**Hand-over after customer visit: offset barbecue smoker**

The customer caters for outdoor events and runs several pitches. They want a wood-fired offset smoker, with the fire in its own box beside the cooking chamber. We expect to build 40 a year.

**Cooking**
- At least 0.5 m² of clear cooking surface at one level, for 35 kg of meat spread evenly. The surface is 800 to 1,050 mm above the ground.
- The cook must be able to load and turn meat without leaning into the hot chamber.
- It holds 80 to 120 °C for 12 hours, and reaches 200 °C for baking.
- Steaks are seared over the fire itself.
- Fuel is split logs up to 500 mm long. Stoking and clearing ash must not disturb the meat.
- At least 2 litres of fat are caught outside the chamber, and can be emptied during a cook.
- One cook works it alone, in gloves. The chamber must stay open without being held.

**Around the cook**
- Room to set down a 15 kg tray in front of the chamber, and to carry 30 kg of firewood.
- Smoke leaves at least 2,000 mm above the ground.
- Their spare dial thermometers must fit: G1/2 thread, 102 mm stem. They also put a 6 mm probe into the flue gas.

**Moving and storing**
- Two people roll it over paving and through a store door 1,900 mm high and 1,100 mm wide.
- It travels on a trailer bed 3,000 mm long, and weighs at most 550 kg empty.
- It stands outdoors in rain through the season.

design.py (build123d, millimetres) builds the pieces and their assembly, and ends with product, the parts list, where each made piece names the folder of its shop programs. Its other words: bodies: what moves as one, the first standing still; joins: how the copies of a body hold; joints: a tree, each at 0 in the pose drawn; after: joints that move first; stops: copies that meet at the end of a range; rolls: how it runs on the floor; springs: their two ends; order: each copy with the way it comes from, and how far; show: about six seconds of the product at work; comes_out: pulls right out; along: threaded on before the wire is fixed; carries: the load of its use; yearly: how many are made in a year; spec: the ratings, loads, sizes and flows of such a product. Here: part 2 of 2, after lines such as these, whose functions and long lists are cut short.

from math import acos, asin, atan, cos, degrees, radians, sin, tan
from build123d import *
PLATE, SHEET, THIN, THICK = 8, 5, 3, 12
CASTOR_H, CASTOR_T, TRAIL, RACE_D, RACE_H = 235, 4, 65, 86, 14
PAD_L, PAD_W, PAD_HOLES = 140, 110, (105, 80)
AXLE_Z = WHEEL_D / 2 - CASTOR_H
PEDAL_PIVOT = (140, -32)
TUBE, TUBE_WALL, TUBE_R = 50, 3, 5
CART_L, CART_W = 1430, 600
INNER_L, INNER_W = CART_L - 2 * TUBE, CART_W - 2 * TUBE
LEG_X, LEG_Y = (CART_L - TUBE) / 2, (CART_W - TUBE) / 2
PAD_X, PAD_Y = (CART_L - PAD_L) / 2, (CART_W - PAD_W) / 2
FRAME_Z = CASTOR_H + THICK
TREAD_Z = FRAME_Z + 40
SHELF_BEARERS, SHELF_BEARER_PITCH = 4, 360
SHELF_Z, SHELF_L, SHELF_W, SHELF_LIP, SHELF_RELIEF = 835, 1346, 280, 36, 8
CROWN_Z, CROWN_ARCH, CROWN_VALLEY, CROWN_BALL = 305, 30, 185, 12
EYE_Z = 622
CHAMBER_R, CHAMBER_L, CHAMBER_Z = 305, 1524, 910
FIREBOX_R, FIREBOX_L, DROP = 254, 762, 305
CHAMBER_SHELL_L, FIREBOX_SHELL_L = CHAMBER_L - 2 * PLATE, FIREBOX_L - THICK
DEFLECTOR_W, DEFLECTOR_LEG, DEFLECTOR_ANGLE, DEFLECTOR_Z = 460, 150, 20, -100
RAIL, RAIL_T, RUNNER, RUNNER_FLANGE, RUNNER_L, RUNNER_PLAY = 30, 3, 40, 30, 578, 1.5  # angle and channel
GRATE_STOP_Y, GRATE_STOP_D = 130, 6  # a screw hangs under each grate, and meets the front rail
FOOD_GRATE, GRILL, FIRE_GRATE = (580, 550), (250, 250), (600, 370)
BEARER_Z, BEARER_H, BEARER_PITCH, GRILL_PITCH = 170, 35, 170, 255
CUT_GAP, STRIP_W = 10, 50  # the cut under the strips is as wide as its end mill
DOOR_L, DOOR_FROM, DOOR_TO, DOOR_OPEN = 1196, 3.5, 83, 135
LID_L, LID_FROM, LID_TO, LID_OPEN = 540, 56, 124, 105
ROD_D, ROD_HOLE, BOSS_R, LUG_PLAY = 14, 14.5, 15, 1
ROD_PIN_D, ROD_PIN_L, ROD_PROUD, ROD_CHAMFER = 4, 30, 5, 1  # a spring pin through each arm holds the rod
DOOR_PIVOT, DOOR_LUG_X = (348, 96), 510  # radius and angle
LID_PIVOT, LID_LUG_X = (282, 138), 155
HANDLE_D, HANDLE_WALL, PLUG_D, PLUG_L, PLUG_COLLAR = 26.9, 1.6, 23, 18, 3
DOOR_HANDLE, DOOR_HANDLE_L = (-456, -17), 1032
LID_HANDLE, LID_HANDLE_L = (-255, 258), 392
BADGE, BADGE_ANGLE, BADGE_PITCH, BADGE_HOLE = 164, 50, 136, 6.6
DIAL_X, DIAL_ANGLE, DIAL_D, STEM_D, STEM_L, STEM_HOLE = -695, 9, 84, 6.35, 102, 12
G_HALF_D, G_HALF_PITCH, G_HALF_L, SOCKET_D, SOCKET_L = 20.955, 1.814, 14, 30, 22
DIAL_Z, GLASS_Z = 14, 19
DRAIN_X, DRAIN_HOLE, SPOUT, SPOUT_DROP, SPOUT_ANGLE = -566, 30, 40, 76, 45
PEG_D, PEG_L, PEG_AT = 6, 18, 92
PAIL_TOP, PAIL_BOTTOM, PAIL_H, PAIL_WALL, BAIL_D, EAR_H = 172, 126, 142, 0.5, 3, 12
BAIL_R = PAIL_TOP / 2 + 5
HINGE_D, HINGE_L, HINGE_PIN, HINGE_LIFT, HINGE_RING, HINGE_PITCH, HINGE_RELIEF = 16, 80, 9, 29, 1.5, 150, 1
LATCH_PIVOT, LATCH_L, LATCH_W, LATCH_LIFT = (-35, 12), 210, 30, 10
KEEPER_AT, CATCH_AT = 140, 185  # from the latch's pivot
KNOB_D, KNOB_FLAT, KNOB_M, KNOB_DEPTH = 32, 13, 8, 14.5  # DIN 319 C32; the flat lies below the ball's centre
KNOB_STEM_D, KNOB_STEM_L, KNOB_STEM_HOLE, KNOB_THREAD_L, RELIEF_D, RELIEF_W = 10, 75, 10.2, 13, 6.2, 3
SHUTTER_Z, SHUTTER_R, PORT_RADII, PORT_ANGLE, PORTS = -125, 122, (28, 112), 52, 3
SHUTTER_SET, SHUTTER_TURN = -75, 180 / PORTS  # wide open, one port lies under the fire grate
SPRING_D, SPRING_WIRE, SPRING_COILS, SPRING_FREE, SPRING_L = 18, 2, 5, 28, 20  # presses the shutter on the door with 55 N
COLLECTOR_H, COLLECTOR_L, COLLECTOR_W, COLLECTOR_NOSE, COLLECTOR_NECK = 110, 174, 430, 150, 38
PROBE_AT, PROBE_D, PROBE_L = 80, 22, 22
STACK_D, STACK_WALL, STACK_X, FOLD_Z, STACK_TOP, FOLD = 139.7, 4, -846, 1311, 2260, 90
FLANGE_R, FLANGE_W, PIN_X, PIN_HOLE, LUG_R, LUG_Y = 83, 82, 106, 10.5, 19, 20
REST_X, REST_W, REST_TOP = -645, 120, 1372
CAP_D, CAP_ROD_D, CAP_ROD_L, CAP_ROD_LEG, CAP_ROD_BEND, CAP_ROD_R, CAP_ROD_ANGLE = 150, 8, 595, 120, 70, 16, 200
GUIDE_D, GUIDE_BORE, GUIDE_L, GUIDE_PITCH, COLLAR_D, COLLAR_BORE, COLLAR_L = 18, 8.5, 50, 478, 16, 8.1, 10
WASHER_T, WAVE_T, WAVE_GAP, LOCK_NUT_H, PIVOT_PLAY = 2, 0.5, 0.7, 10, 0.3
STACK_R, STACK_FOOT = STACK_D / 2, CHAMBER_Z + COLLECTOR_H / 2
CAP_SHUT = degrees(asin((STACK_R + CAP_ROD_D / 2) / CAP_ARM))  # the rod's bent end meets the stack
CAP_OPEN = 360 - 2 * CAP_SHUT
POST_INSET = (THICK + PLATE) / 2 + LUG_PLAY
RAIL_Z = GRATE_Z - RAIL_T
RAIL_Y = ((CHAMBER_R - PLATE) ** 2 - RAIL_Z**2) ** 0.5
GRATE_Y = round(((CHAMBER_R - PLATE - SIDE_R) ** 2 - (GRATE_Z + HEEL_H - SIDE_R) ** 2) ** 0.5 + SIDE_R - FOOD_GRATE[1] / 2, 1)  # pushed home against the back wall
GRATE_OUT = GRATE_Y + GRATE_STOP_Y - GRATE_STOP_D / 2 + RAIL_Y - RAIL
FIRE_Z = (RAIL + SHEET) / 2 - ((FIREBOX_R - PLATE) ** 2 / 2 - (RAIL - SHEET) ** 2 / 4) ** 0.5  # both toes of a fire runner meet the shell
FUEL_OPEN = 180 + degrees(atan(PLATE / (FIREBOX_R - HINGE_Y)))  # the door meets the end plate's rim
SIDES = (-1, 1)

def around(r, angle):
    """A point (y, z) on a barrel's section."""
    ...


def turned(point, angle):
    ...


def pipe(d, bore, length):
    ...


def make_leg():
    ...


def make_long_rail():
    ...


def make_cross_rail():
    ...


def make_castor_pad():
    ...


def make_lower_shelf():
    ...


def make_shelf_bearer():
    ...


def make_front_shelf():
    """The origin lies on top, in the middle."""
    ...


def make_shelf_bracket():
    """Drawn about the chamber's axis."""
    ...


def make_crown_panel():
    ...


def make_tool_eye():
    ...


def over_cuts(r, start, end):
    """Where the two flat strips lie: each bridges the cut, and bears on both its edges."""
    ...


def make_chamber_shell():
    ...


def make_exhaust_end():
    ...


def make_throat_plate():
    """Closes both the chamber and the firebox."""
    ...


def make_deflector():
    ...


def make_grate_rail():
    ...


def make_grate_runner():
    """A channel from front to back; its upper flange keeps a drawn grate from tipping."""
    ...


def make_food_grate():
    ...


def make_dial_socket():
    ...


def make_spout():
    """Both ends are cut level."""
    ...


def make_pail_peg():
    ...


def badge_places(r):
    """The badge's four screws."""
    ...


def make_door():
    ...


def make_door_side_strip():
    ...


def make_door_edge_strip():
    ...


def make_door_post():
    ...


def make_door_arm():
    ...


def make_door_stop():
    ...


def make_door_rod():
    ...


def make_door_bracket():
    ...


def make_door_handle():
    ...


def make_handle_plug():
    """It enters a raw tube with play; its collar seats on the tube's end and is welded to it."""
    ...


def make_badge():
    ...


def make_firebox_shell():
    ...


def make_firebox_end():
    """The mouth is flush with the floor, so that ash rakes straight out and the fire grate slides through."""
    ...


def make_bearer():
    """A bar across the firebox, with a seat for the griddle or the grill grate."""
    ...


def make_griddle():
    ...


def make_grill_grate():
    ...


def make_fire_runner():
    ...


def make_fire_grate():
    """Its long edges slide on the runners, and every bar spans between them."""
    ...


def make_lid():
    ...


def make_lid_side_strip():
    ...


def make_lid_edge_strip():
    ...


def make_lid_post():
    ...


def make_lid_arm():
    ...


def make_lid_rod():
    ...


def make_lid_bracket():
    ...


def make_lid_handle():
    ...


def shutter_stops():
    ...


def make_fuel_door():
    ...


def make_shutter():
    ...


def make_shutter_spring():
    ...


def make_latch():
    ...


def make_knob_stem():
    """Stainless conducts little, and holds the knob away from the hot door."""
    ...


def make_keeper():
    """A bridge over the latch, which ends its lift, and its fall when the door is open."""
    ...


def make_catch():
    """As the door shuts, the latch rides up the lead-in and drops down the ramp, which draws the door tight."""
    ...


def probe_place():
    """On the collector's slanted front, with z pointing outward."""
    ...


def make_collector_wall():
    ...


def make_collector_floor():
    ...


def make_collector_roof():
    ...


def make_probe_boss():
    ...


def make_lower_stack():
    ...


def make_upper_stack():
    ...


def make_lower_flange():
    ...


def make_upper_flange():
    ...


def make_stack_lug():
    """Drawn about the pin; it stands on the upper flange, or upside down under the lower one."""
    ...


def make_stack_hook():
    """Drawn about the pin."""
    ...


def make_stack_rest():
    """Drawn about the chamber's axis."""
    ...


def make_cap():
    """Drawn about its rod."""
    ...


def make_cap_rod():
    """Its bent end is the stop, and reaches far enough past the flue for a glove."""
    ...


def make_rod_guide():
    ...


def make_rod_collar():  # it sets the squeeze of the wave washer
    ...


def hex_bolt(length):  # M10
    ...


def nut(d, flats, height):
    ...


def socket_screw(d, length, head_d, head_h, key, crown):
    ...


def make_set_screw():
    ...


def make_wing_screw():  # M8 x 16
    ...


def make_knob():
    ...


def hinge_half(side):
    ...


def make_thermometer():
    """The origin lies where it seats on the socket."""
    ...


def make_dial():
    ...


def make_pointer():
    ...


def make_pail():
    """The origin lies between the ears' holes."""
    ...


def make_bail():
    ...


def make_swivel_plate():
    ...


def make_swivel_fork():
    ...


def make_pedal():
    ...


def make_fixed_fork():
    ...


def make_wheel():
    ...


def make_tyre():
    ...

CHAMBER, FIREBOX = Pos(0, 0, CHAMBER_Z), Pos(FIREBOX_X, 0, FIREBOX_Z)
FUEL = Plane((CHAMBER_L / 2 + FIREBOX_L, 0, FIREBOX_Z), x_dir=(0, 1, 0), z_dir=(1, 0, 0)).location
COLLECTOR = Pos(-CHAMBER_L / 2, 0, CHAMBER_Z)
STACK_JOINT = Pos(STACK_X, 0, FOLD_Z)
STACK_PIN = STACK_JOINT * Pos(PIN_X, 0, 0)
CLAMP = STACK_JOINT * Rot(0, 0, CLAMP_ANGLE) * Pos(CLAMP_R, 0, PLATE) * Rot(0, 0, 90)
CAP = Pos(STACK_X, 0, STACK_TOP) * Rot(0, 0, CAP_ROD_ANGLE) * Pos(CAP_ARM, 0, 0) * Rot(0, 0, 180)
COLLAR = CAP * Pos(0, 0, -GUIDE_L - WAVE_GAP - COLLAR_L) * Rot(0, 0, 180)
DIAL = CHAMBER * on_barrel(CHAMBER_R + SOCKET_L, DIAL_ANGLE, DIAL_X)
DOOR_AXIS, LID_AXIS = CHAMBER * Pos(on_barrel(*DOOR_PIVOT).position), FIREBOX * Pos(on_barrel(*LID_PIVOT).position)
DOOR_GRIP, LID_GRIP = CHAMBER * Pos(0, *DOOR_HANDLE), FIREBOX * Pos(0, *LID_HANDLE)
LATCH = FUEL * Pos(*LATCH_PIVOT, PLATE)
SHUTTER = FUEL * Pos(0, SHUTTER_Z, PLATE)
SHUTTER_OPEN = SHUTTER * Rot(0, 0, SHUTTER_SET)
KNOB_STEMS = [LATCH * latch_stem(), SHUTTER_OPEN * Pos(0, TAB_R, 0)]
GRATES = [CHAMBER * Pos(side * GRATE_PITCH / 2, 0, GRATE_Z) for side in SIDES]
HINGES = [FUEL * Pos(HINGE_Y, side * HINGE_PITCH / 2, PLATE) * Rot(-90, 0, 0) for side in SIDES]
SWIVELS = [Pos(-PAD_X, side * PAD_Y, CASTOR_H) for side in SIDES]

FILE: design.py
FIXED = [Pos(PAD_X, side * PAD_Y, CASTOR_H) for side in SIDES]
DRAIN = Pos(DRAIN_X, 0, CHAMBER_Z - CHAMBER_R) * Rot(0, SPOUT_ANGLE - 90, 0)
PEG = DRAIN * Pos(SPOUT / 2, 0, -PEG_AT) * Rot(0, 90, 0)

BAIL_RISE = (SPOUT / 2 - TUBE_R) ** 2 / (2 * (BAIL_R - TUBE_R))  # the bail bears on the spout's two upper corners
BAIL_SEAT = PEG * Pos(-(PEG_D + BAIL_D) / 2, 0, BAIL_D / 2 + BAIL_RISE * cos(radians(SPOUT_ANGLE)))
PAIL = Pos(BAIL_SEAT.position) * Pos(0, 0, -BAIL_R)
FLIP = Rot(180, 0, 0)

if __name__ == "__main__":
    leg, long_rail, cross_rail, pad, shelf_bracket = make_leg(), make_long_rail(), make_cross_rail(), make_castor_pad(), make_shelf_bracket()
    grate_rail, runner, food_grate, bearer, shelf_bearer = make_grate_rail(), make_grate_runner(), make_food_grate(), make_bearer(), make_shelf_bearer()
    door_side, door_edge, door_post, door_arm = make_door_side_strip(), make_door_edge_strip(), make_door_post(), make_door_arm()
    door_stop, door_bracket, plug = make_door_stop(), make_door_bracket(), make_handle_plug()
    lid_side, lid_edge, lid_post, lid_arm, lid_bracket = make_lid_side_strip(), make_lid_edge_strip(), make_lid_post(), make_lid_arm(), make_lid_bracket()
    stack_lug, guide, wing_screw = make_stack_lug(), make_rod_guide(), make_wing_screw()
    swivel_plate, swivel_fork, pedal, fixed_fork, wheel, tyre = make_swivel_plate(), make_swivel_fork(), make_pedal(), make_fixed_fork(), make_wheel(), make_tyre()
    fire_runner, knob_stem, knob, rod_pin = make_fire_runner(), make_knob_stem(), make_knob(), pipe(ROD_PIN_D, 2.4, ROD_PIN_L)
    castor_bolt, lock_nut, washer = hex_bolt(16), nut(10, 16, LOCK_NUT_H), pipe(20, 10.5, WASHER_T)
    handle_screw, badge_screw, stop_screw = socket_screw(8, 25, 14, 4.4, 5, 3.8), socket_screw(6, 10, 10.5, 3.3, 4, 2.8), socket_screw(6, 8, 10, 6, 5, 0.5)
    grate_screw = socket_screw(GRATE_STOP_D, 12, 10.5, 3.3, 4, 2.8)
    hinge_pin, hinge_cap, hinge_ring = hinge_half(-1), hinge_half(1), pipe(HINGE_D, HINGE_PIN + 0.2, HINGE_RING)

    handle_ends = [grip * Rot(0, side * 90, 0) * Pos(0, 0, length / 2) for grip, length in ((DOOR_GRIP, DOOR_HANDLE_L), (LID_GRIP, LID_HANDLE_L)) for side in SIDES]
    rod_ends = [axis * Pos(side * x, 0, 0) for axis, x in ((DOOR_AXIS, DOOR_LUG_X), (LID_AXIS, LID_LUG_X)) for side in SIDES]
    runner_place = Pos(-FOOD_GRATE[0] / 2 - RUNNER_PLAY - RAIL_T, 0, RUNNER / 2 - RAIL_T) * Rot(0, 90, 0) * Rot(0, 0, 90)
    castor_holes = [at * hole * Pos(0, 0, -CASTOR_T - WASHER_T) for at in SWIVELS + FIXED for hole in GridLocations(*PAD_HOLES, 2, 2)]
    lug_y = LUG_Y + PLATE + LUG_PLAY
    assembly = Compound(children=[
        *[Pos(x * LEG_X, y * LEG_Y, FRAME_Z) * Rot(0, 0, 90 + y * 90) * leg for y in SIDES for x in SIDES],  # Leg
        *[Pos(-INNER_L / 2, y * LEG_Y, FRAME_Z + TUBE / 2) * Rot(0, 90, 0) * long_rail for y in SIDES],  # Long rail
        *[Pos(x * LEG_X, INNER_W / 2, FRAME_Z + TUBE / 2) * Rot(90, 0, 0) * cross_rail for x in SIDES],  # Cross rail
        *[at * pad for at in SWIVELS + FIXED],  # Castor pad
        *[Pos(0, 0, TREAD_Z) * at * Rot(0, 0, 90) * Pos(0, RAIL / 2, 0) * FLIP * shelf_bearer for at in GridLocations(SHELF_BEARER_PITCH, 0, SHELF_BEARERS, 1)],  # Shelf bearer
        Pos(0, 0, TREAD_Z) * make_lower_shelf(),  # Lower shelf-1
        Pos(-LEG_X, 0, CROWN_Z) * make_crown_panel(),  # Crown panel-1
        Pos(-CART_L / 2, -LEG_Y, EYE_Z) * make_tool_eye(),  # Tool eye-1
        *[CHAMBER * Pos(x * (INNER_L - PLATE) / 2, 0, 0) * shelf_bracket for x in SIDES],  # Shelf bracket
        Pos(0, -(CART_W + SHELF_W) / 2, SHELF_Z) * make_front_shelf(),  # Front shelf-1

        CHAMBER * make_chamber_shell(),  # Chamber shell-1
        CHAMBER * Pos(-CHAMBER_SHELL_L / 2, 0, 0) * make_exhaust_end(),  # Exhaust end-1
        CHAMBER * Pos(CHAMBER_SHELL_L / 2, 0, 0) * make_throat_plate(),  # Throat plate-1
        CHAMBER * Pos(CHAMBER_SHELL_L / 2, 0, DEFLECTOR_Z) * make_deflector(),  # Deflector-1
        *[CHAMBER * Rot(0, 0, turn) * Pos(0, RAIL_Y, RAIL_Z) * FLIP * grate_rail for turn in (180, 0)],  # Grate rail
        *[at * Rot(0, 0, turn) * runner_place * runner for at in GRATES for turn in (0, 180)],  # Grate runner
        *[at * Pos(0, GRATE_Y, 0) * food_grate for at in GRATES],  # Food grate
        *[at * Pos(0, GRATE_Y + GRATE_STOP_Y, SHEET) * grate_screw for at in GRATES],  # Grate screw
        DIAL * Pos(0, 0, -SOCKET_L) * make_dial_socket(),  # Dial socket-1
        DIAL * make_thermometer(),  # Thermometer-1
        DIAL * Pos(0, 0, DIAL_Z) * make_dial(),  # Dial-1
        DIAL * Pos(0, 0, DIAL_Z + 1) * Rot(0, 0, 200) * make_pointer(),  # Pointer-1
        DIAL * Pos(0, 0, GLASS_Z) * pipe(DIAL_D - 8, 0, 2),  # Dial glass-1
        DRAIN * make_spout(),  # Spout-1
        PEG * make_pail_peg(),  # Pail peg-1
        PAIL * make_pail(),  # Pail-1
        PAIL * make_bail(),  # Bail-1

        CHAMBER * make_door(),  # Door-1
        *[CHAMBER * Pos(x * (DOOR_L - CUT_GAP) / 2, 0, 0) * door_side for x in SIDES],  # Door side strip
        *[CHAMBER * at * door_edge for at in over_cuts(CHAMBER_R, DOOR_FROM, DOOR_TO)],  # Door edge strip
        *[CHAMBER * Pos(x * DOOR_LUG_X, 0, 0) * door_arm for x in SIDES],  # Door arm
        *[CHAMBER * Pos(x * DOOR_LUG_X, 0, 0) * door_stop for x in SIDES],  # Door stop
        *[CHAMBER * Pos(x * (DOOR_LUG_X - POST_INSET), 0, 0) * door_post for x in SIDES],  # Door post
        DOOR_AXIS * make_door_rod(),  # Door rod-1
        *[CHAMBER * Pos(x * (DOOR_HANDLE_L + PLATE) / 2, 0, 0) * door_bracket for x in SIDES],  # Door bracket
        handle_ends[0] * FLIP * Pos(0, 0, PLUG_COLLAR) * make_door_handle(),  # Door handle-1
        CHAMBER * make_badge(),  # Badge-1
        *[CHAMBER * at * badge_screw for at in badge_places(CHAMBER_R + THIN)],  # Badge screw

        FIREBOX * make_firebox_shell(),  # Firebox shell-1
        FIREBOX * Pos(FIREBOX_SHELL_L / 2 + PLATE, 0, 0) * make_firebox_end(),  # Firebox end-1
        *[FIREBOX * Pos((x * GRILL_PITCH + k * BEARER_PITCH) / 2, 0, 0) * bearer for x in SIDES for k in SIDES],  # Bearer
        FIREBOX * Pos(-GRILL_PITCH / 2, 0, BEARER_Z) * make_griddle(),  # Griddle-1
        FIREBOX * Pos(GRILL_PITCH / 2, 0, BEARER_Z) * make_grill_grate(),  # Grill grate-1
        *[FIREBOX * Rot(0, 0, turn) * Pos(0, -FIRE_Z, FIRE_Z) * Rot(-90, 0, 0) * fire_runner for turn in (180, 0)],  # Fire runner
        FIREBOX * Pos(0, 0, FIRE_Z) * make_fire_grate(),  # Fire grate-1
        FIREBOX * make_lid(),  # Lid-1
        *[FIREBOX * Pos(x * (LID_L - CUT_GAP) / 2, 0, 0) * lid_side for x in SIDES],  # Lid side strip
        *[FIREBOX * at * lid_edge for at in over_cuts(FIREBOX_R, LID_FROM, LID_TO)],  # Lid edge strip
        *[FIREBOX * Pos(x * LID_LUG_X, 0, 0) * lid_arm for x in SIDES],  # Lid arm
        *[FIREBOX * Pos(x * (LID_LUG_X - POST_INSET), 0, 0) * lid_post for x in SIDES],  # Lid post
        LID_AXIS * make_lid_rod(),  # Lid rod-1
        *[FIREBOX * Pos(x * (LID_HANDLE_L + PLATE) / 2, 0, 0) * lid_bracket for x in SIDES],  # Lid bracket
        handle_ends[2] * FLIP * Pos(0, 0, PLUG_COLLAR) * make_lid_handle(),  # Lid handle-1
        *[at * Pos(0, 0, -ROD_PIN_L / 2) * rod_pin for at in rod_ends],  # Rod pin

        *[at * FLIP * plug for at in handle_ends],  # Handle plug
        *[at * Pos(0, 0, PLATE) * handle_screw for at in handle_ends],  # Handle screw

        FUEL * make_fuel_door(),  # Fuel door-1
        *[at * hinge_pin for at in HINGES],  # Hinge pin half
        *[at * Pos(0, 0, -HINGE_RING / 2) * hinge_ring for at in HINGES],  # Hinge ring
        *[at * hinge_cap for at in HINGES],  # Hinge cap half
        LATCH * make_latch(),  # Latch-1
        LATCH * Pos(-KEEPER_AT, 0, 0) * make_keeper(),  # Keeper-1
        LATCH * Pos(-CATCH_AT, 0, -PLATE) * make_catch(),  # Catch-1
        SHUTTER_OPEN * make_shutter(),  # Shutter-1
        *[at * knob_stem for at in KNOB_STEMS],  # Knob stem
        *[at * Pos(0, 0, KNOB_STEM_L) * knob for at in KNOB_STEMS],  # Knob
        *[FUEL * Pos(at) * Pos(0, 0, PLATE) * stop_screw for at in shutter_stops()],  # Stop screw
        LATCH * Pos(0, 0, -PLATE) * FLIP * hex_bolt(30),  # Pivot bolt-1
        SHUTTER * Pos(0, 0, -PLATE) * FLIP * hex_bolt(50),  # Shutter bolt-1
        SHUTTER * Pos(0, 0, SHEET) * make_shutter_spring(),  # Shutter spring-1
        LATCH * Pos(0, 0, SHEET + PIVOT_PLAY) * washer,  # Washer-1
        SHUTTER * Pos(0, 0, SHEET + SPRING_L) * washer,  # Washer-2
        LATCH * Pos(0, 0, SHEET + PIVOT_PLAY + WASHER_T) * lock_nut,  # Lock nut-1
        SHUTTER * Pos(0, 0, SHEET + SPRING_L + WASHER_T) * lock_nut,  # Lock nut-2

        COLLECTOR * make_collector_wall(),  # Collector wall-1
        COLLECTOR * Pos(0, 0, -COLLECTOR_H / 2) * make_collector_floor(),  # Collector floor-1
        COLLECTOR * Pos(0, 0, COLLECTOR_H / 2 - SHEET) * make_collector_roof(),  # Collector roof-1
        COLLECTOR * probe_place() * make_probe_boss(),  # Probe boss-1
        COLLECTOR * probe_place() * Pos(0, 0, PROBE_L) * wing_screw,  # Wing screw-1
        Pos(STACK_X, 0, STACK_FOOT) * make_lower_stack(),  # Lower stack-1
        STACK_JOINT * Pos(0, 0, -PLATE) * make_lower_flange(),  # Lower flange-1
        STACK_JOINT * make_upper_flange(),  # Upper flange-1
        STACK_JOINT * Pos(0, 0, PLATE) * make_upper_stack(),  # Upper stack-1
        *[STACK_PIN * Pos(0, y * LUG_Y, 0) * FLIP * stack_lug for y in SIDES],  # Stack lug
        *[STACK_PIN * Pos(0, y * lug_y, 0) * stack_lug for y in SIDES],  # Stack lug
        STACK_PIN * make_stack_hook(),  # Stack hook-1
        STACK_PIN * Rot(90, 0, 0) * Pos(0, 0, lug_y + PLATE / 2) * hex_bolt(80),  # Stack bolt-1
        STACK_PIN * Rot(-90, 0, 0) * Pos(0, 0, lug_y + PLATE / 2) * lock_nut,  # Lock nut-3
        CLAMP * wing_screw,  # Wing screw-2
        CHAMBER * Pos(REST_X, 0, 0) * make_stack_rest(),  # Stack rest-1
        CAP * make_cap(),  # Cap-1
        CAP * Pos(0, 0, SHEET) * Rot(0, 0, -CAP_SHUT) * make_cap_rod(),  # Cap rod-1
        *[CAP * Pos(0, 0, -GUIDE_L - k * GUIDE_PITCH) * guide for k in range(2)],  # Rod guide
        CAP * Pos(0, 0, -GUIDE_L - WAVE_T) * pipe(16, 8.4, WAVE_T),  # Cap spring-1
        COLLAR * make_rod_collar(),  # Rod collar-1
        COLLAR * Pos(CAP_ROD_D / 2 + 4, 0, COLLAR_L / 2) * Rot(0, 90, 0) * make_set_screw(),  # Set screw-1

        *[at * swivel_plate for at in SWIVELS],  # Swivel plate
        *[at * swivel_fork for at in SWIVELS],  # Swivel fork
        *[at * pedal for at in SWIVELS],  # Brake pedal
        *[at * Pos(TRAIL, 0, AXLE_Z) * wheel for at in SWIVELS],  # Swivel wheel
        *[at * Pos(TRAIL, 0, AXLE_Z) * tyre for at in SWIVELS],  # Swivel tyre
        *[at * fixed_fork for at in FIXED],  # Fixed fork
        *[at * Pos(0, 0, AXLE_Z) * wheel for at in FIXED],  # Fixed wheel
        *[at * Pos(0, 0, AXLE_Z) * tyre for at in FIXED],  # Fixed tyre
        *[at * washer for at in castor_holes],  # Castor washer
        *[at * FLIP * castor_bolt for at in castor_holes],  # Castor bolt
    ])


def copies(name, *numbers):
    return [f"{name}-{n}" for n in numbers]


def where(place):
    return list(place.position)


def made(names, material="mild steel S235", finish="#30303a oiled steel"):
    return {name: {"folder": name.lower().replace(" ", "_"), "material": material, "finish": finish} for name in names.split(", ")}


def unit(bought, parts):
    return {name: {"bought": bought, "material": material, "finish": finish, "grams": grams} for name, (material, finish, grams) in parts.items()}


def thread(male, d, pitch, z0, z1):
    return [{"male": male, "d": d, "pitch": pitch, "from": [0, 0, z0], "to": [0, 0, z1]}]


def welds(first, *others):
    return [[first, other, "weld"] for other in others]


def hinge(name, on, moves, place, axis, **more):
    return {"name": name, "type": "hinge", "on": on, "moves": moves, "at": where(place), "axis": axis, **more}


def put(names, way=None, travel=60):
    step = {"put": [names] if isinstance(names, str) else names}
    return {**step, "from": list(way), "travel": travel} if way else step


def group(name, steps, way, travel=60):
    return [{"group": name, "steps": steps}, put("@" + name, way, travel)]


def outward(angle):
    return [0, around(1, angle).X, around(1, angle).Y]


def hatch_parts(name):
    """What is welded on the door or the lid."""
    return [f"{name} {part}-{n}" for part in ("side strip", "edge strip", "arm", "bracket") for n in (1, 2)]


def hatch_steps(name, a, b, start, end):
    """The handle spaces its brackets for welding. The lugs are threaded and pinned on the rod, and only then welded, while the hatch lies shut."""
    way, key = outward((start + end) / 2), name.lower()
    handle = [put(f"{name} handle-1"), put(f"Handle plug-{a}", LEFT), put(f"Handle plug-{b}", RIGHT), put(f"{name} bracket-1", LEFT),
              put(f"{name} bracket-2", RIGHT), put(f"Handle screw-{a}", LEFT), put(f"Handle screw-{b}", RIGHT)]
    lugs = [put(f"{name} {part}-{n}", side) for part in ("post", "arm") for n, side in ((1, LEFT), (2, RIGHT))]
    return [*group(key, [put(f"{name}-1"), put(copies(f"{name} side strip", 1, 2), way), put(copies(f"{name} edge strip", 1, 2), way),
                         *group(f"{key} handle", handle, way)], way, 200),
            *group(f"{key} hinge", [put(f"{name} rod-1"), *lugs, put(copies("Rod pin", a, b), UP, 40)], UP)]


def hatch_body(name, a, b):
    return [f"{name}-1", f"{name} rod-1", f"{name} handle-1", *hatch_parts(name),
            *[c for part in ("Handle plug", "Handle screw", "Rod pin") for c in copies(part, a, b)]]


LEFT, RIGHT, FRONT, BACK, DOWN, UP = [-1, 0, 0], [1, 0, 0], [0, -1, 0], [0, 1, 0], [0, 0, -1], [0, 0, 1]
PROBE_WAY, KNOB_WAY = list(Plane(probe_place()).z_dir), list(Plane(KNOB_STEMS[0]).z_dir)
SHELF_SEATS, RUNNERS = copies("Shelf bearer", *range(1, SHELF_BEARERS + 1)), copies("Grate runner", 1, 2, 3, 4)
CAP_WAY = list(turned((1, 0), CAP_ROD_ANGLE))

product = {
    "name": "Offset barbecue smoker",
    "yearly": 40,
    "pieces": {  # the oil is linseed outside, and cooking oil burnt in on what meets smoke or food
        **made("Leg, Long rail, Cross rail, Shelf bearer, Castor pad, Crown panel, Tool eye, Shelf bracket, Front shelf"),
        **made("Lower shelf", "aluminium 5052-H32", "aluminium"),
        **made("Chamber shell, Exhaust end, Throat plate, Deflector, Grate rail, Grate runner, Dial socket, Spout, Pail peg"),
        **made("Door, Door side strip, Door edge strip, Door arm, Door stop, Door post, Door rod, Door bracket, Badge"),
        **made("Firebox shell, Firebox end, Bearer, Griddle, Grill grate, Fire runner, Fire grate, Fuel door, Latch, Keeper, Catch, Shutter"),
        **made("Lid, Lid side strip, Lid edge strip, Lid arm, Lid post, Lid rod, Lid bracket"),
        **made("Collector wall, Collector floor, Collector roof, Probe boss, Lower stack, Lower flange, Upper flange, Upper stack"),
        **made("Stack lug, Stack hook, Stack rest, Cap, Cap rod, Rod guide, Rod collar"),
        **made("Food grate, Door handle, Lid handle, Handle plug, Knob stem, Shutter spring", "stainless steel 304", "stainless steel"),
        "Castor bolt": {"bought": "ISO4017 M10x16"},  # set with thread lock, as are the handle screws
        "Pivot bolt": {"bought": "ISO4017 M10x30", "material": "mild steel S235", "finish": "bare steel"},  # class 4.6; nothing on the firebox is zinc plated
        "Shutter bolt": {"bought": "hexagon bolt with a plain shank ISO 4014 M10 x 50, class 5.6", "material": "mild steel S235", "finish": "bare steel",
                         "grams": 41, "threads": thread(True, 10, 1.5, -50, -24)},
        "Rod pin": {"bought": "slotted spring pin ISO 8752 4 x 30, heavy duty", "material": "spring steel", "finish": "blackened steel", "grams": 1.9},
        "Stack bolt": {"bought": "ISO4017 M10x80"},
        "Handle screw": {"bought": "ISO7380 M8x25", "finish": "stainless steel"},
        "Badge screw": {"bought": "ISO7380 M6x10", "finish": "blackened steel"},
        "Stop screw": {"bought": "ISO4762 M6x8", "finish": "blackened steel"},
        "Grate screw": {"bought": "ISO7380 M6x12", "material": "stainless steel 304", "finish": "stainless steel"},  # A2
        "Set screw": {"bought": "ISO4026 M4x4"},
        "Castor washer": {"bought": "ISO7089 M10"},
        "Washer": {"bought": "ISO7089 M10", "finish": "blackened steel"},
        "Cap spring": {"bought": "DIN137 M8", "material": "stainless spring steel 301", "finish": "stainless steel"},
        "Lock nut": {"bought": "all-metal lock nut ISO 7042 M10", "material": "steel", "finish": "blackened steel", "grams": 12, "threads": thread(False, 10, 1.5, 0, LOCK_NUT_H)},
        "Wing screw": {"bought": "black wing screw M8 x 16, DIN 316", "material": "steel", "finish": "blackened steel", "grams": 26, "threads": thread(True, 8, 1.25, -16, 0)},
        "Knob": {"bought": "ball knob DIN 319 C32, M8, black", "material": "phenolic plastic", "finish": "polished black plastic", "grams": 22.5,
                 "threads": thread(False, KNOB_M, 1.25, 0, KNOB_DEPTH)},
        **unit("weld-on lift-off pin hinge, barrel 16 x 80, brass ring", {
            "Hinge pin half": ("mild steel S235", "blackened steel", 75), "Hinge cap half": ("mild steel S235", "blackened steel", 45), "Hinge ring": ("brass", "brass", 2)}),
        **unit("bimetal thermometer 10 to 290 C, dial 84, stem 102, G1/2", {
            "Thermometer": ("stainless steel 304", "stainless steel", 160), "Dial": ("aluminium", "white paint", 10),
            "Pointer": ("aluminium", "black paint", 1), "Dial glass": ("glass", "clear", 22)}),
        **unit("galvanised pail 2.5 l with bail", {"Pail": ("galvanised steel", "zinc steel", 320), "Bail": ("galvanised steel", "zinc steel", 18)}),
        **unit("swivel castor with brake, 200 x 50 elastic rubber on aluminium, plate 140 x 110, 400 kg", {
            "Swivel plate": ("steel", "zinc steel", 720), "Swivel fork": ("steel", "zinc steel", 1290), "Brake pedal": ("steel", "zinc steel", 130),
            "Swivel wheel": ("aluminium", "#7d7f88 aluminium", 900), "Swivel tyre": ("rubber", "black rubber", 800)}),
        **unit("fixed castor, 200 x 50 elastic rubber on aluminium, plate 140 x 110, 400 kg", {
            "Fixed fork": ("steel", "zinc steel", 1040), "Fixed wheel": ("aluminium", "#7d7f88 aluminium", 900), "Fixed tyre": ("rubber", "black rubber", 800)}),
    },
    "bodies": {
        "frame": ["Chamber shell-1"],
        "door": [*hatch_body("Door", 1, 2), "Badge-1", *copies("Badge screw", 1, 2, 3, 4)],
        "lid": hatch_body("Lid", 3, 4),
        **{f"grate {n}": [f"Food grate-{n}", f"Grate screw-{n}"] for n in (1, 2)},
        "fuel door": ["Fuel door-1", "Keeper-1", "Pivot bolt-1", "Shutter bolt-1", "Shutter spring-1",
                      *[c for name in ("Hinge cap half", "Stop screw", "Washer", "Lock nut") for c in copies(name, 1, 2)]],
        "latch": ["Latch-1", "Knob stem-1", "Knob-1"],
        "shutter": ["Shutter-1", "Knob stem-2", "Knob-2"],
        "stack": ["Upper stack-1", "Upper flange-1", *copies("Stack lug", 3, 4), *copies("Rod guide", 1, 2), "Stack bolt-1", "Lock nut-3", "Cap spring-1"],
        "stack screw": ["Wing screw-2"],
        "cap": ["Cap-1", "Cap rod-1", "Rod collar-1", "Set screw-1"],
        **{f"fork {n}": [f"Swivel fork-{n}"] for n in (1, 2)},
        **{f"pedal {n}": [f"Brake pedal-{n}"] for n in (1, 2)},
        **{f"{kind.lower()} wheel {n}": [f"{kind} wheel-{n}", f"{kind} tyre-{n}"] for kind in ("Swivel", "Fixed") for n in (1, 2)},
    },
    "joins": [  # MIG fillet and corner welds; TIG on the stainless handles and stems
        *welds("Long rail-1", "Leg-1", "Leg-2", *SHELF_SEATS, "Castor pad-1", "Castor pad-3"),
        *welds("Long rail-2", "Leg-3", "Leg-4", *SHELF_SEATS, "Castor pad-2", "Castor pad-4"),
        *welds("Cross rail-1", "Leg-1", "Leg-3", "Castor pad-1", "Castor pad-2"),
        *welds("Cross rail-2", "Leg-2", "Leg-4", "Castor pad-3", "Castor pad-4"),
        *welds("Leg-1", "Castor pad-1", "Crown panel-1", "Tool eye-1", "Shelf bracket-1"),
        *welds("Leg-2", "Castor pad-3", "Shelf bracket-2"),
        *welds("Leg-3", "Castor pad-2", "Crown panel-1"),
        *welds("Leg-4", "Castor pad-4"),
        *welds("Front shelf-1", *copies("Shelf bracket", 1, 2)),
        *welds("Chamber shell-1", *copies("Leg", 1, 2, 3, 4), *copies("Grate rail", 1, 2), *copies("Door post", 1, 2), *copies("Door stop", 1, 2),
               *copies("Shelf bracket", 1, 2), "Exhaust end-1", "Throat plate-1", "Dial socket-1", "Spout-1", "Stack rest-1"),
        *welds("Grate rail-1", *RUNNERS), *welds("Grate rail-2", *RUNNERS),
        *welds("Spout-1", "Pail peg-1"),
        *welds("Throat plate-1", "Deflector-1", "Firebox shell-1"),
        *welds("Firebox shell-1", "Firebox end-1", *copies("Bearer", 1, 2, 3, 4), *copies("Fire runner", 1, 2), *copies("Lid post", 1, 2)),
        *welds("Firebox end-1", "Catch-1", *copies("Hinge pin half", 1, 2)),
        *welds("Fuel door-1", "Keeper-1", *copies("Hinge cap half", 1, 2), "Pivot bolt-1", "Shutter bolt-1"),
        *welds("Latch-1", "Knob stem-1"), *welds("Shutter-1", "Knob stem-2"),
        *welds("Door-1", *hatch_parts("Door")), *welds("Lid-1", *hatch_parts("Lid")),
        *[[f"Rod pin-{first + n}", seat, "press"] for name, first in (("Door", 0), ("Lid", 2)) for n in (1, 2) for seat in (f"{name} rod-1", f"{name} arm-{n}")],
        *welds("Door handle-1", *copies("Handle plug", 1, 2)), *welds("Lid handle-1", *copies("Handle plug", 3, 4)),
        *welds("Collector wall-1", "Collector floor-1", "Collector roof-1", "Probe boss-1"),
        *welds("Exhaust end-1", "Collector wall-1", "Collector floor-1", "Collector roof-1"),
        *welds("Lower stack-1", "Collector roof-1", "Lower flange-1", "Stack hook-1", *copies("Stack lug", 1, 2)),
        *welds("Lower flange-1", *copies("Stack lug", 1, 2)), *welds("Upper flange-1", *copies("Stack lug", 3, 4)),
        *welds("Upper stack-1", "Upper flange-1", *copies("Rod guide", 1, 2)),
        *welds("Cap-1", "Cap rod-1"),
        *[["Lower shelf-1", seat, "rests"] for seat in SHELF_SEATS],
        *[["Griddle-1", b, "rests"] for b in copies("Bearer", 1, 2)], *[["Grill grate-1", b, "rests"] for b in copies("Bearer", 3, 4)],
        *[["Fire grate-1", seat, "rests"] for seat in copies("Fire runner", 1, 2)],
        *[[f"{kind} tyre-{n}", f"{kind} wheel-{n}", "glue"] for kind in ("Swivel", "Fixed") for n in (1, 2)],  # the tyres come vulcanised on
        ["Bail-1", "Spout-1", "rests"], ["Bail-1", "Pail peg-1", "rests"],  # the pail hangs by its bail in the vee between them
    ],
    "joints": [
        # door and lid have no stay: their weight holds them shut, and past balance holds them open on their stops
        hinge("door", "frame", "door", DOOR_AXIS, LEFT, range=[0, DOOR_OPEN]),
        hinge("lid", "frame", "lid", LID_AXIS, LEFT, range=[0, LID_OPEN]),
        *[{"name": f"grate {n}", "type": "slide", "on": "frame", "moves": f"grate {n}", "at": where(at), "axis": FRONT, "range": [0, GRATE_OUT],
           "after": {"door": DOOR_OPEN}} for n, at in enumerate(GRATES, 1)],
        hinge("fuel door", "frame", "fuel door", HINGES[0], UP, range=[0, FUEL_OPEN], after={"latch": LATCH_LIFT}, lifts_off=True),
        hinge("latch", "fuel door", "latch", LATCH, LEFT, range=[0, LATCH_LIFT], holds_by="hand"),  # with the door open it falls 1 degree further
        hinge("shutter", "fuel door", "shutter", SHUTTER, RIGHT, range=[0, SHUTTER_TURN], holds_by=["Shutter spring-1", "Shutter-1"]),
        {"name": "stack screw", "type": "screw", "on": "frame", "moves": "stack screw", "at": where(CLAMP), "axis": UP, "pitch": 1.25, "range": [0, 13 * 360], "comes_out": True},
        hinge("fold", "frame", "stack", STACK_PIN, BACK, range=[0, FOLD], after={"stack screw": 13 * 360}),
        hinge("cap", "stack", "cap", CAP, DOWN, range=[0, CAP_OPEN], holds_by=["Cap spring-1", "Rod collar-1"]),
        *[hinge(f"swivel {n}", "frame", f"fork {n}", at, UP) for n, at in enumerate(SWIVELS, 1)],
        *[hinge(f"brake {n}", f"fork {n}", f"pedal {n}", at * Pos(PEDAL_PIVOT[0], 0, PEDAL_PIVOT[1]), BACK, range=[0, 15],
                holds_by=[f"Brake pedal-{n}", f"Swivel fork-{n}"]) for n, at in enumerate(SWIVELS, 1)],
        *[hinge(f"swivel wheel {n}", f"fork {n}", f"swivel wheel {n}", at * Pos(TRAIL, 0, AXLE_Z), BACK) for n, at in enumerate(SWIVELS, 1)],
        *[hinge(f"fixed wheel {n}", "frame", f"fixed wheel {n}", at * Pos(0, 0, AXLE_Z), BACK) for n, at in enumerate(FIXED, 1)],
    ],
    "stops": [{"joint": joint, "at": at, "between": between} for joint, at, *between in [
        ("door", 0, "Door side strip-1", "Chamber shell-1"), ("door", DOOR_OPEN, "Door arm-1", "Door stop-1"),
        ("lid", 0, "Lid side strip-1", "Firebox shell-1"), ("lid", LID_OPEN, "Lid arm-1", "Firebox shell-1"),
        ("grate 1", 0, "Food grate-1", "Chamber shell-1"), ("grate 2", 0, "Food grate-2", "Chamber shell-1"),
        ("grate 1", GRATE_OUT, "Grate screw-1", "Grate rail-1"), ("grate 2", GRATE_OUT, "Grate screw-2", "Grate rail-1"),
        ("fuel door", 0, "Fuel door-1", "Firebox end-1"), ("fuel door", FUEL_OPEN, "Fuel door-1", "Firebox end-1"),
        ("latch", 0, "Latch-1", "Catch-1"), ("latch", LATCH_LIFT, "Latch-1", "Keeper-1"),
        ("shutter", 0, "Shutter-1", "Stop screw-1"), ("shutter", SHUTTER_TURN, "Shutter-1", "Stop screw-2"),
        ("fold", 0, "Upper flange-1", "Lower flange-1"), ("fold", FOLD, "Upper stack-1", "Stack rest-1"),
        ("cap", 0, "Cap rod-1", "Upper stack-1"), ("cap", CAP_OPEN, "Cap rod-1", "Upper stack-1")]],
    "springs": [{"copy": "Shutter spring-1", "from": ["shutter", where(SHUTTER * Pos(0, 0, SHEET))], "to": ["fuel door", where(SHUTTER * Pos(0, 0, SHEET + SPRING_L))]}],
    "rolls": {"along": RIGHT, "wheels": [[f"{kind.lower()} wheel {n}", f"{kind} tyre-{n}"] for kind in ("Swivel", "Fixed") for n in (1, 2)]},
    "order": [
        # all cross members go in before the back of the cart, which is clamped up against them and then welded
        put("Long rail-1"), put("Leg-1", LEFT), put("Leg-2", RIGHT), put([*copies("Cross rail", 1, 2), *SHELF_SEATS, "Crown panel-1"], BACK),
        put("Long rail-2", BACK), put(copies("Leg", 3, 4), BACK), put(copies("Castor pad", 1, 2, 3, 4), DOWN), put("Tool eye-1", LEFT),
        *group("chamber", [
            put("Chamber shell-1"), put(copies("Grate rail", 1, 2), RIGHT, CHAMBER_L),
            put("Grate runner-2", LEFT, 800), put("Grate runner-1", LEFT, 200), put("Grate runner-3", RIGHT, 800), put("Grate runner-4", RIGHT, 200),
            put("Exhaust end-1", LEFT),
            *group("throat", [put("Throat plate-1"), put("Deflector-1", LEFT)], RIGHT, 320),
            put("Spout-1", DOWN), put("Pail peg-1", RIGHT), put("Dial socket-1", outward(DIAL_ANGLE))], UP, 700),
        put(copies("Shelf bracket", 1, 2), FRONT), put("Front shelf-1", FRONT, 300),
        *group("firebox", [
            put("Firebox shell-1"), put("Bearer-2", LEFT, 400), put("Bearer-1", LEFT, 400), put("Bearer-3", RIGHT, 400), put("Bearer-4", RIGHT, 400),
            put(copies("Fire runner", 1, 2), RIGHT, FIREBOX_L), put("Firebox end-1", RIGHT)], RIGHT),
        # the stack is welded all round in the open; the roof is then welded to the end plate from below, and the floor closes the box
        *group("collector", [
            put("Lower stack-1"), put("Lower flange-1", UP), put("Stack hook-1", RIGHT), put(copies("Stack lug", 1, 2), RIGHT),
            put("Collector roof-1", DOWN), put("Collector wall-1", DOWN), put("Probe boss-1", PROBE_WAY)], LEFT),
        put("Collector floor-1", DOWN), put("Stack rest-1", UP),
        # these go in last, after welding and oiling, through the open door and lid
        put(copies("Food grate", 1, 2), FRONT, 620), {"put": copies("Grate screw", 1, 2), "path": [[0, 0, 50], [0, -500, 0]]},
        put(["Griddle-1", "Grill grate-1"], UP, 120),

        put(copies("Door stop", 1, 2), UP), *hatch_steps("Door", 1, 2, DOOR_FROM, DOOR_TO), *hatch_steps("Lid", 3, 4, LID_FROM, LID_TO),
        put("Catch-1", RIGHT), put(copies("Hinge pin half", 1, 2), RIGHT), put(copies("Hinge ring", 1, 2), UP, 35),
        put("Fire grate-1", RIGHT, 700),
        {"group": "fuel door", "steps": [
            put("Fuel door-1"), put("Keeper-1", RIGHT), put(copies("Hinge cap half", 1, 2), BACK),
            *group("latch", [put("Latch-1"), put("Knob stem-1", KNOB_WAY)], FRONT, LATCH_L), put(["Pivot bolt-1", "Shutter bolt-1"], LEFT),
            *group("shutter", [put("Shutter-1"), put("Knob stem-2", RIGHT)], RIGHT), put(copies("Stop screw", 1, 2), RIGHT, 15),
            put("Shutter spring-1", RIGHT, 45), put(copies("Washer", 1, 2), RIGHT, 25), put(copies("Lock nut", 1, 2), RIGHT, 25)]},
        {"put": ["@fuel door"], "path": [[0, 0, 40], [60, 0, 0]]},
        *group("upper stack", [
            put("Upper stack-1"), put(copies("Rod guide", 1, 2), CAP_WAY), put("Cap spring-1", CAP_WAY), put("Rod collar-1", CAP_WAY),
            put("Cap rod-1", DOWN, CAP_ROD_L), put("Cap-1", UP), put("Set screw-1", CAP_WAY, 10),
            put("Upper flange-1", DOWN), put(copies("Stack lug", 3, 4), RIGHT)], UP),
        put("Stack bolt-1", FRONT, 110), put("Lock nut-3", BACK, 20), put("Wing screw-2", UP, 20), put("Wing screw-1", PROBE_WAY, 20),
        put([c for name in ("Swivel plate", "Swivel fork", "Brake pedal", "Swivel wheel", "Swivel tyre", "Fixed fork", "Fixed wheel", "Fixed tyre")
             for c in copies(name, 1, 2)], DOWN),
        *[{"put": copies(name, *range(first, 17, 2)), "path": [[0, 0, -drop], [0, way * 80, 0]]}
          for name, drop in (("Castor washer", 2), ("Castor bolt", 20)) for first, way in ((1, -1), (2, 1))],
        put("Knob-1", KNOB_WAY, 20), put("Knob-2", RIGHT, 20), {"put": ["Lower shelf-1"], "path": [[0, 0, 20], [0, 600, 0]]},
        put("Badge-1", outward(BADGE_ANGLE)), *[put(f"Badge screw-{n}", list(Plane(at).z_dir), 15) for n, at in enumerate(badge_places(CHAMBER_R), 1)],
        put(["Thermometer-1", "Dial-1", "Pointer-1", "Dial glass-1"], outward(DIAL_ANGLE), 110),
        {"put": ["Pail-1", "Bail-1"], "path": [[0, 0, 22], [120, 0, 0]]},
    ],
    "show": [
        {"move": {"cap": 130, "latch": LATCH_LIFT}, "seconds": 0.8},
        {"move": {"fuel door": 100, "lid": LID_OPEN}, "seconds": 1.2},
        {"move": {"door": DOOR_OPEN}, "seconds": 1.2},
        {"move": {"grate 1": 280}, "seconds": 0.6},
        {"move": {"grate 1": 0}, "seconds": 0.6},
        {"move": {"door": 0, "lid": 0, "fuel door": 0}, "seconds": 1.2},
        {"move": {"latch": 0, "shutter": SHUTTER_TURN / 2, "cap": 60}, "seconds": 1},
    ],
    "carries": [{"on": copies("Food grate", 1, 2), "newtons": 400}, {"on": ["Front shelf-1"], "newtons": 200},
                {"on": ["Lower shelf-1"], "newtons": 400}, {"on": ["Fire grate-1"], "newtons": 100}],
    "spec": {
        "size": [2570, 885, 2265], "grams": 482000,
        "mates": [["Dial socket-1", "G1/2"]],
        "hot": {"Fire grate-1": 600},
        "flows": [{"of": "air", "in": where(SHUTTER_OPEN * Pos(sum(PORT_RADII) / 2, 0, -5 * PLATE)), "out": [STACK_X, 0, STACK_TOP - STACK_D],
                   "open": {"shutter": 0, "cap": 130}, "bore": 60}],
        "loads": [{"joint": "door", "newtons": 200}, {"joint": "lid", "newtons": 200}, {"on": "Pail-1", "newtons": 25, "way": DOWN}],
    },
}
product["pieces"]["Thermometer"]["threads"] = thread(True, G_HALF_D, G_HALF_PITCH, -G_HALF_L, 0)
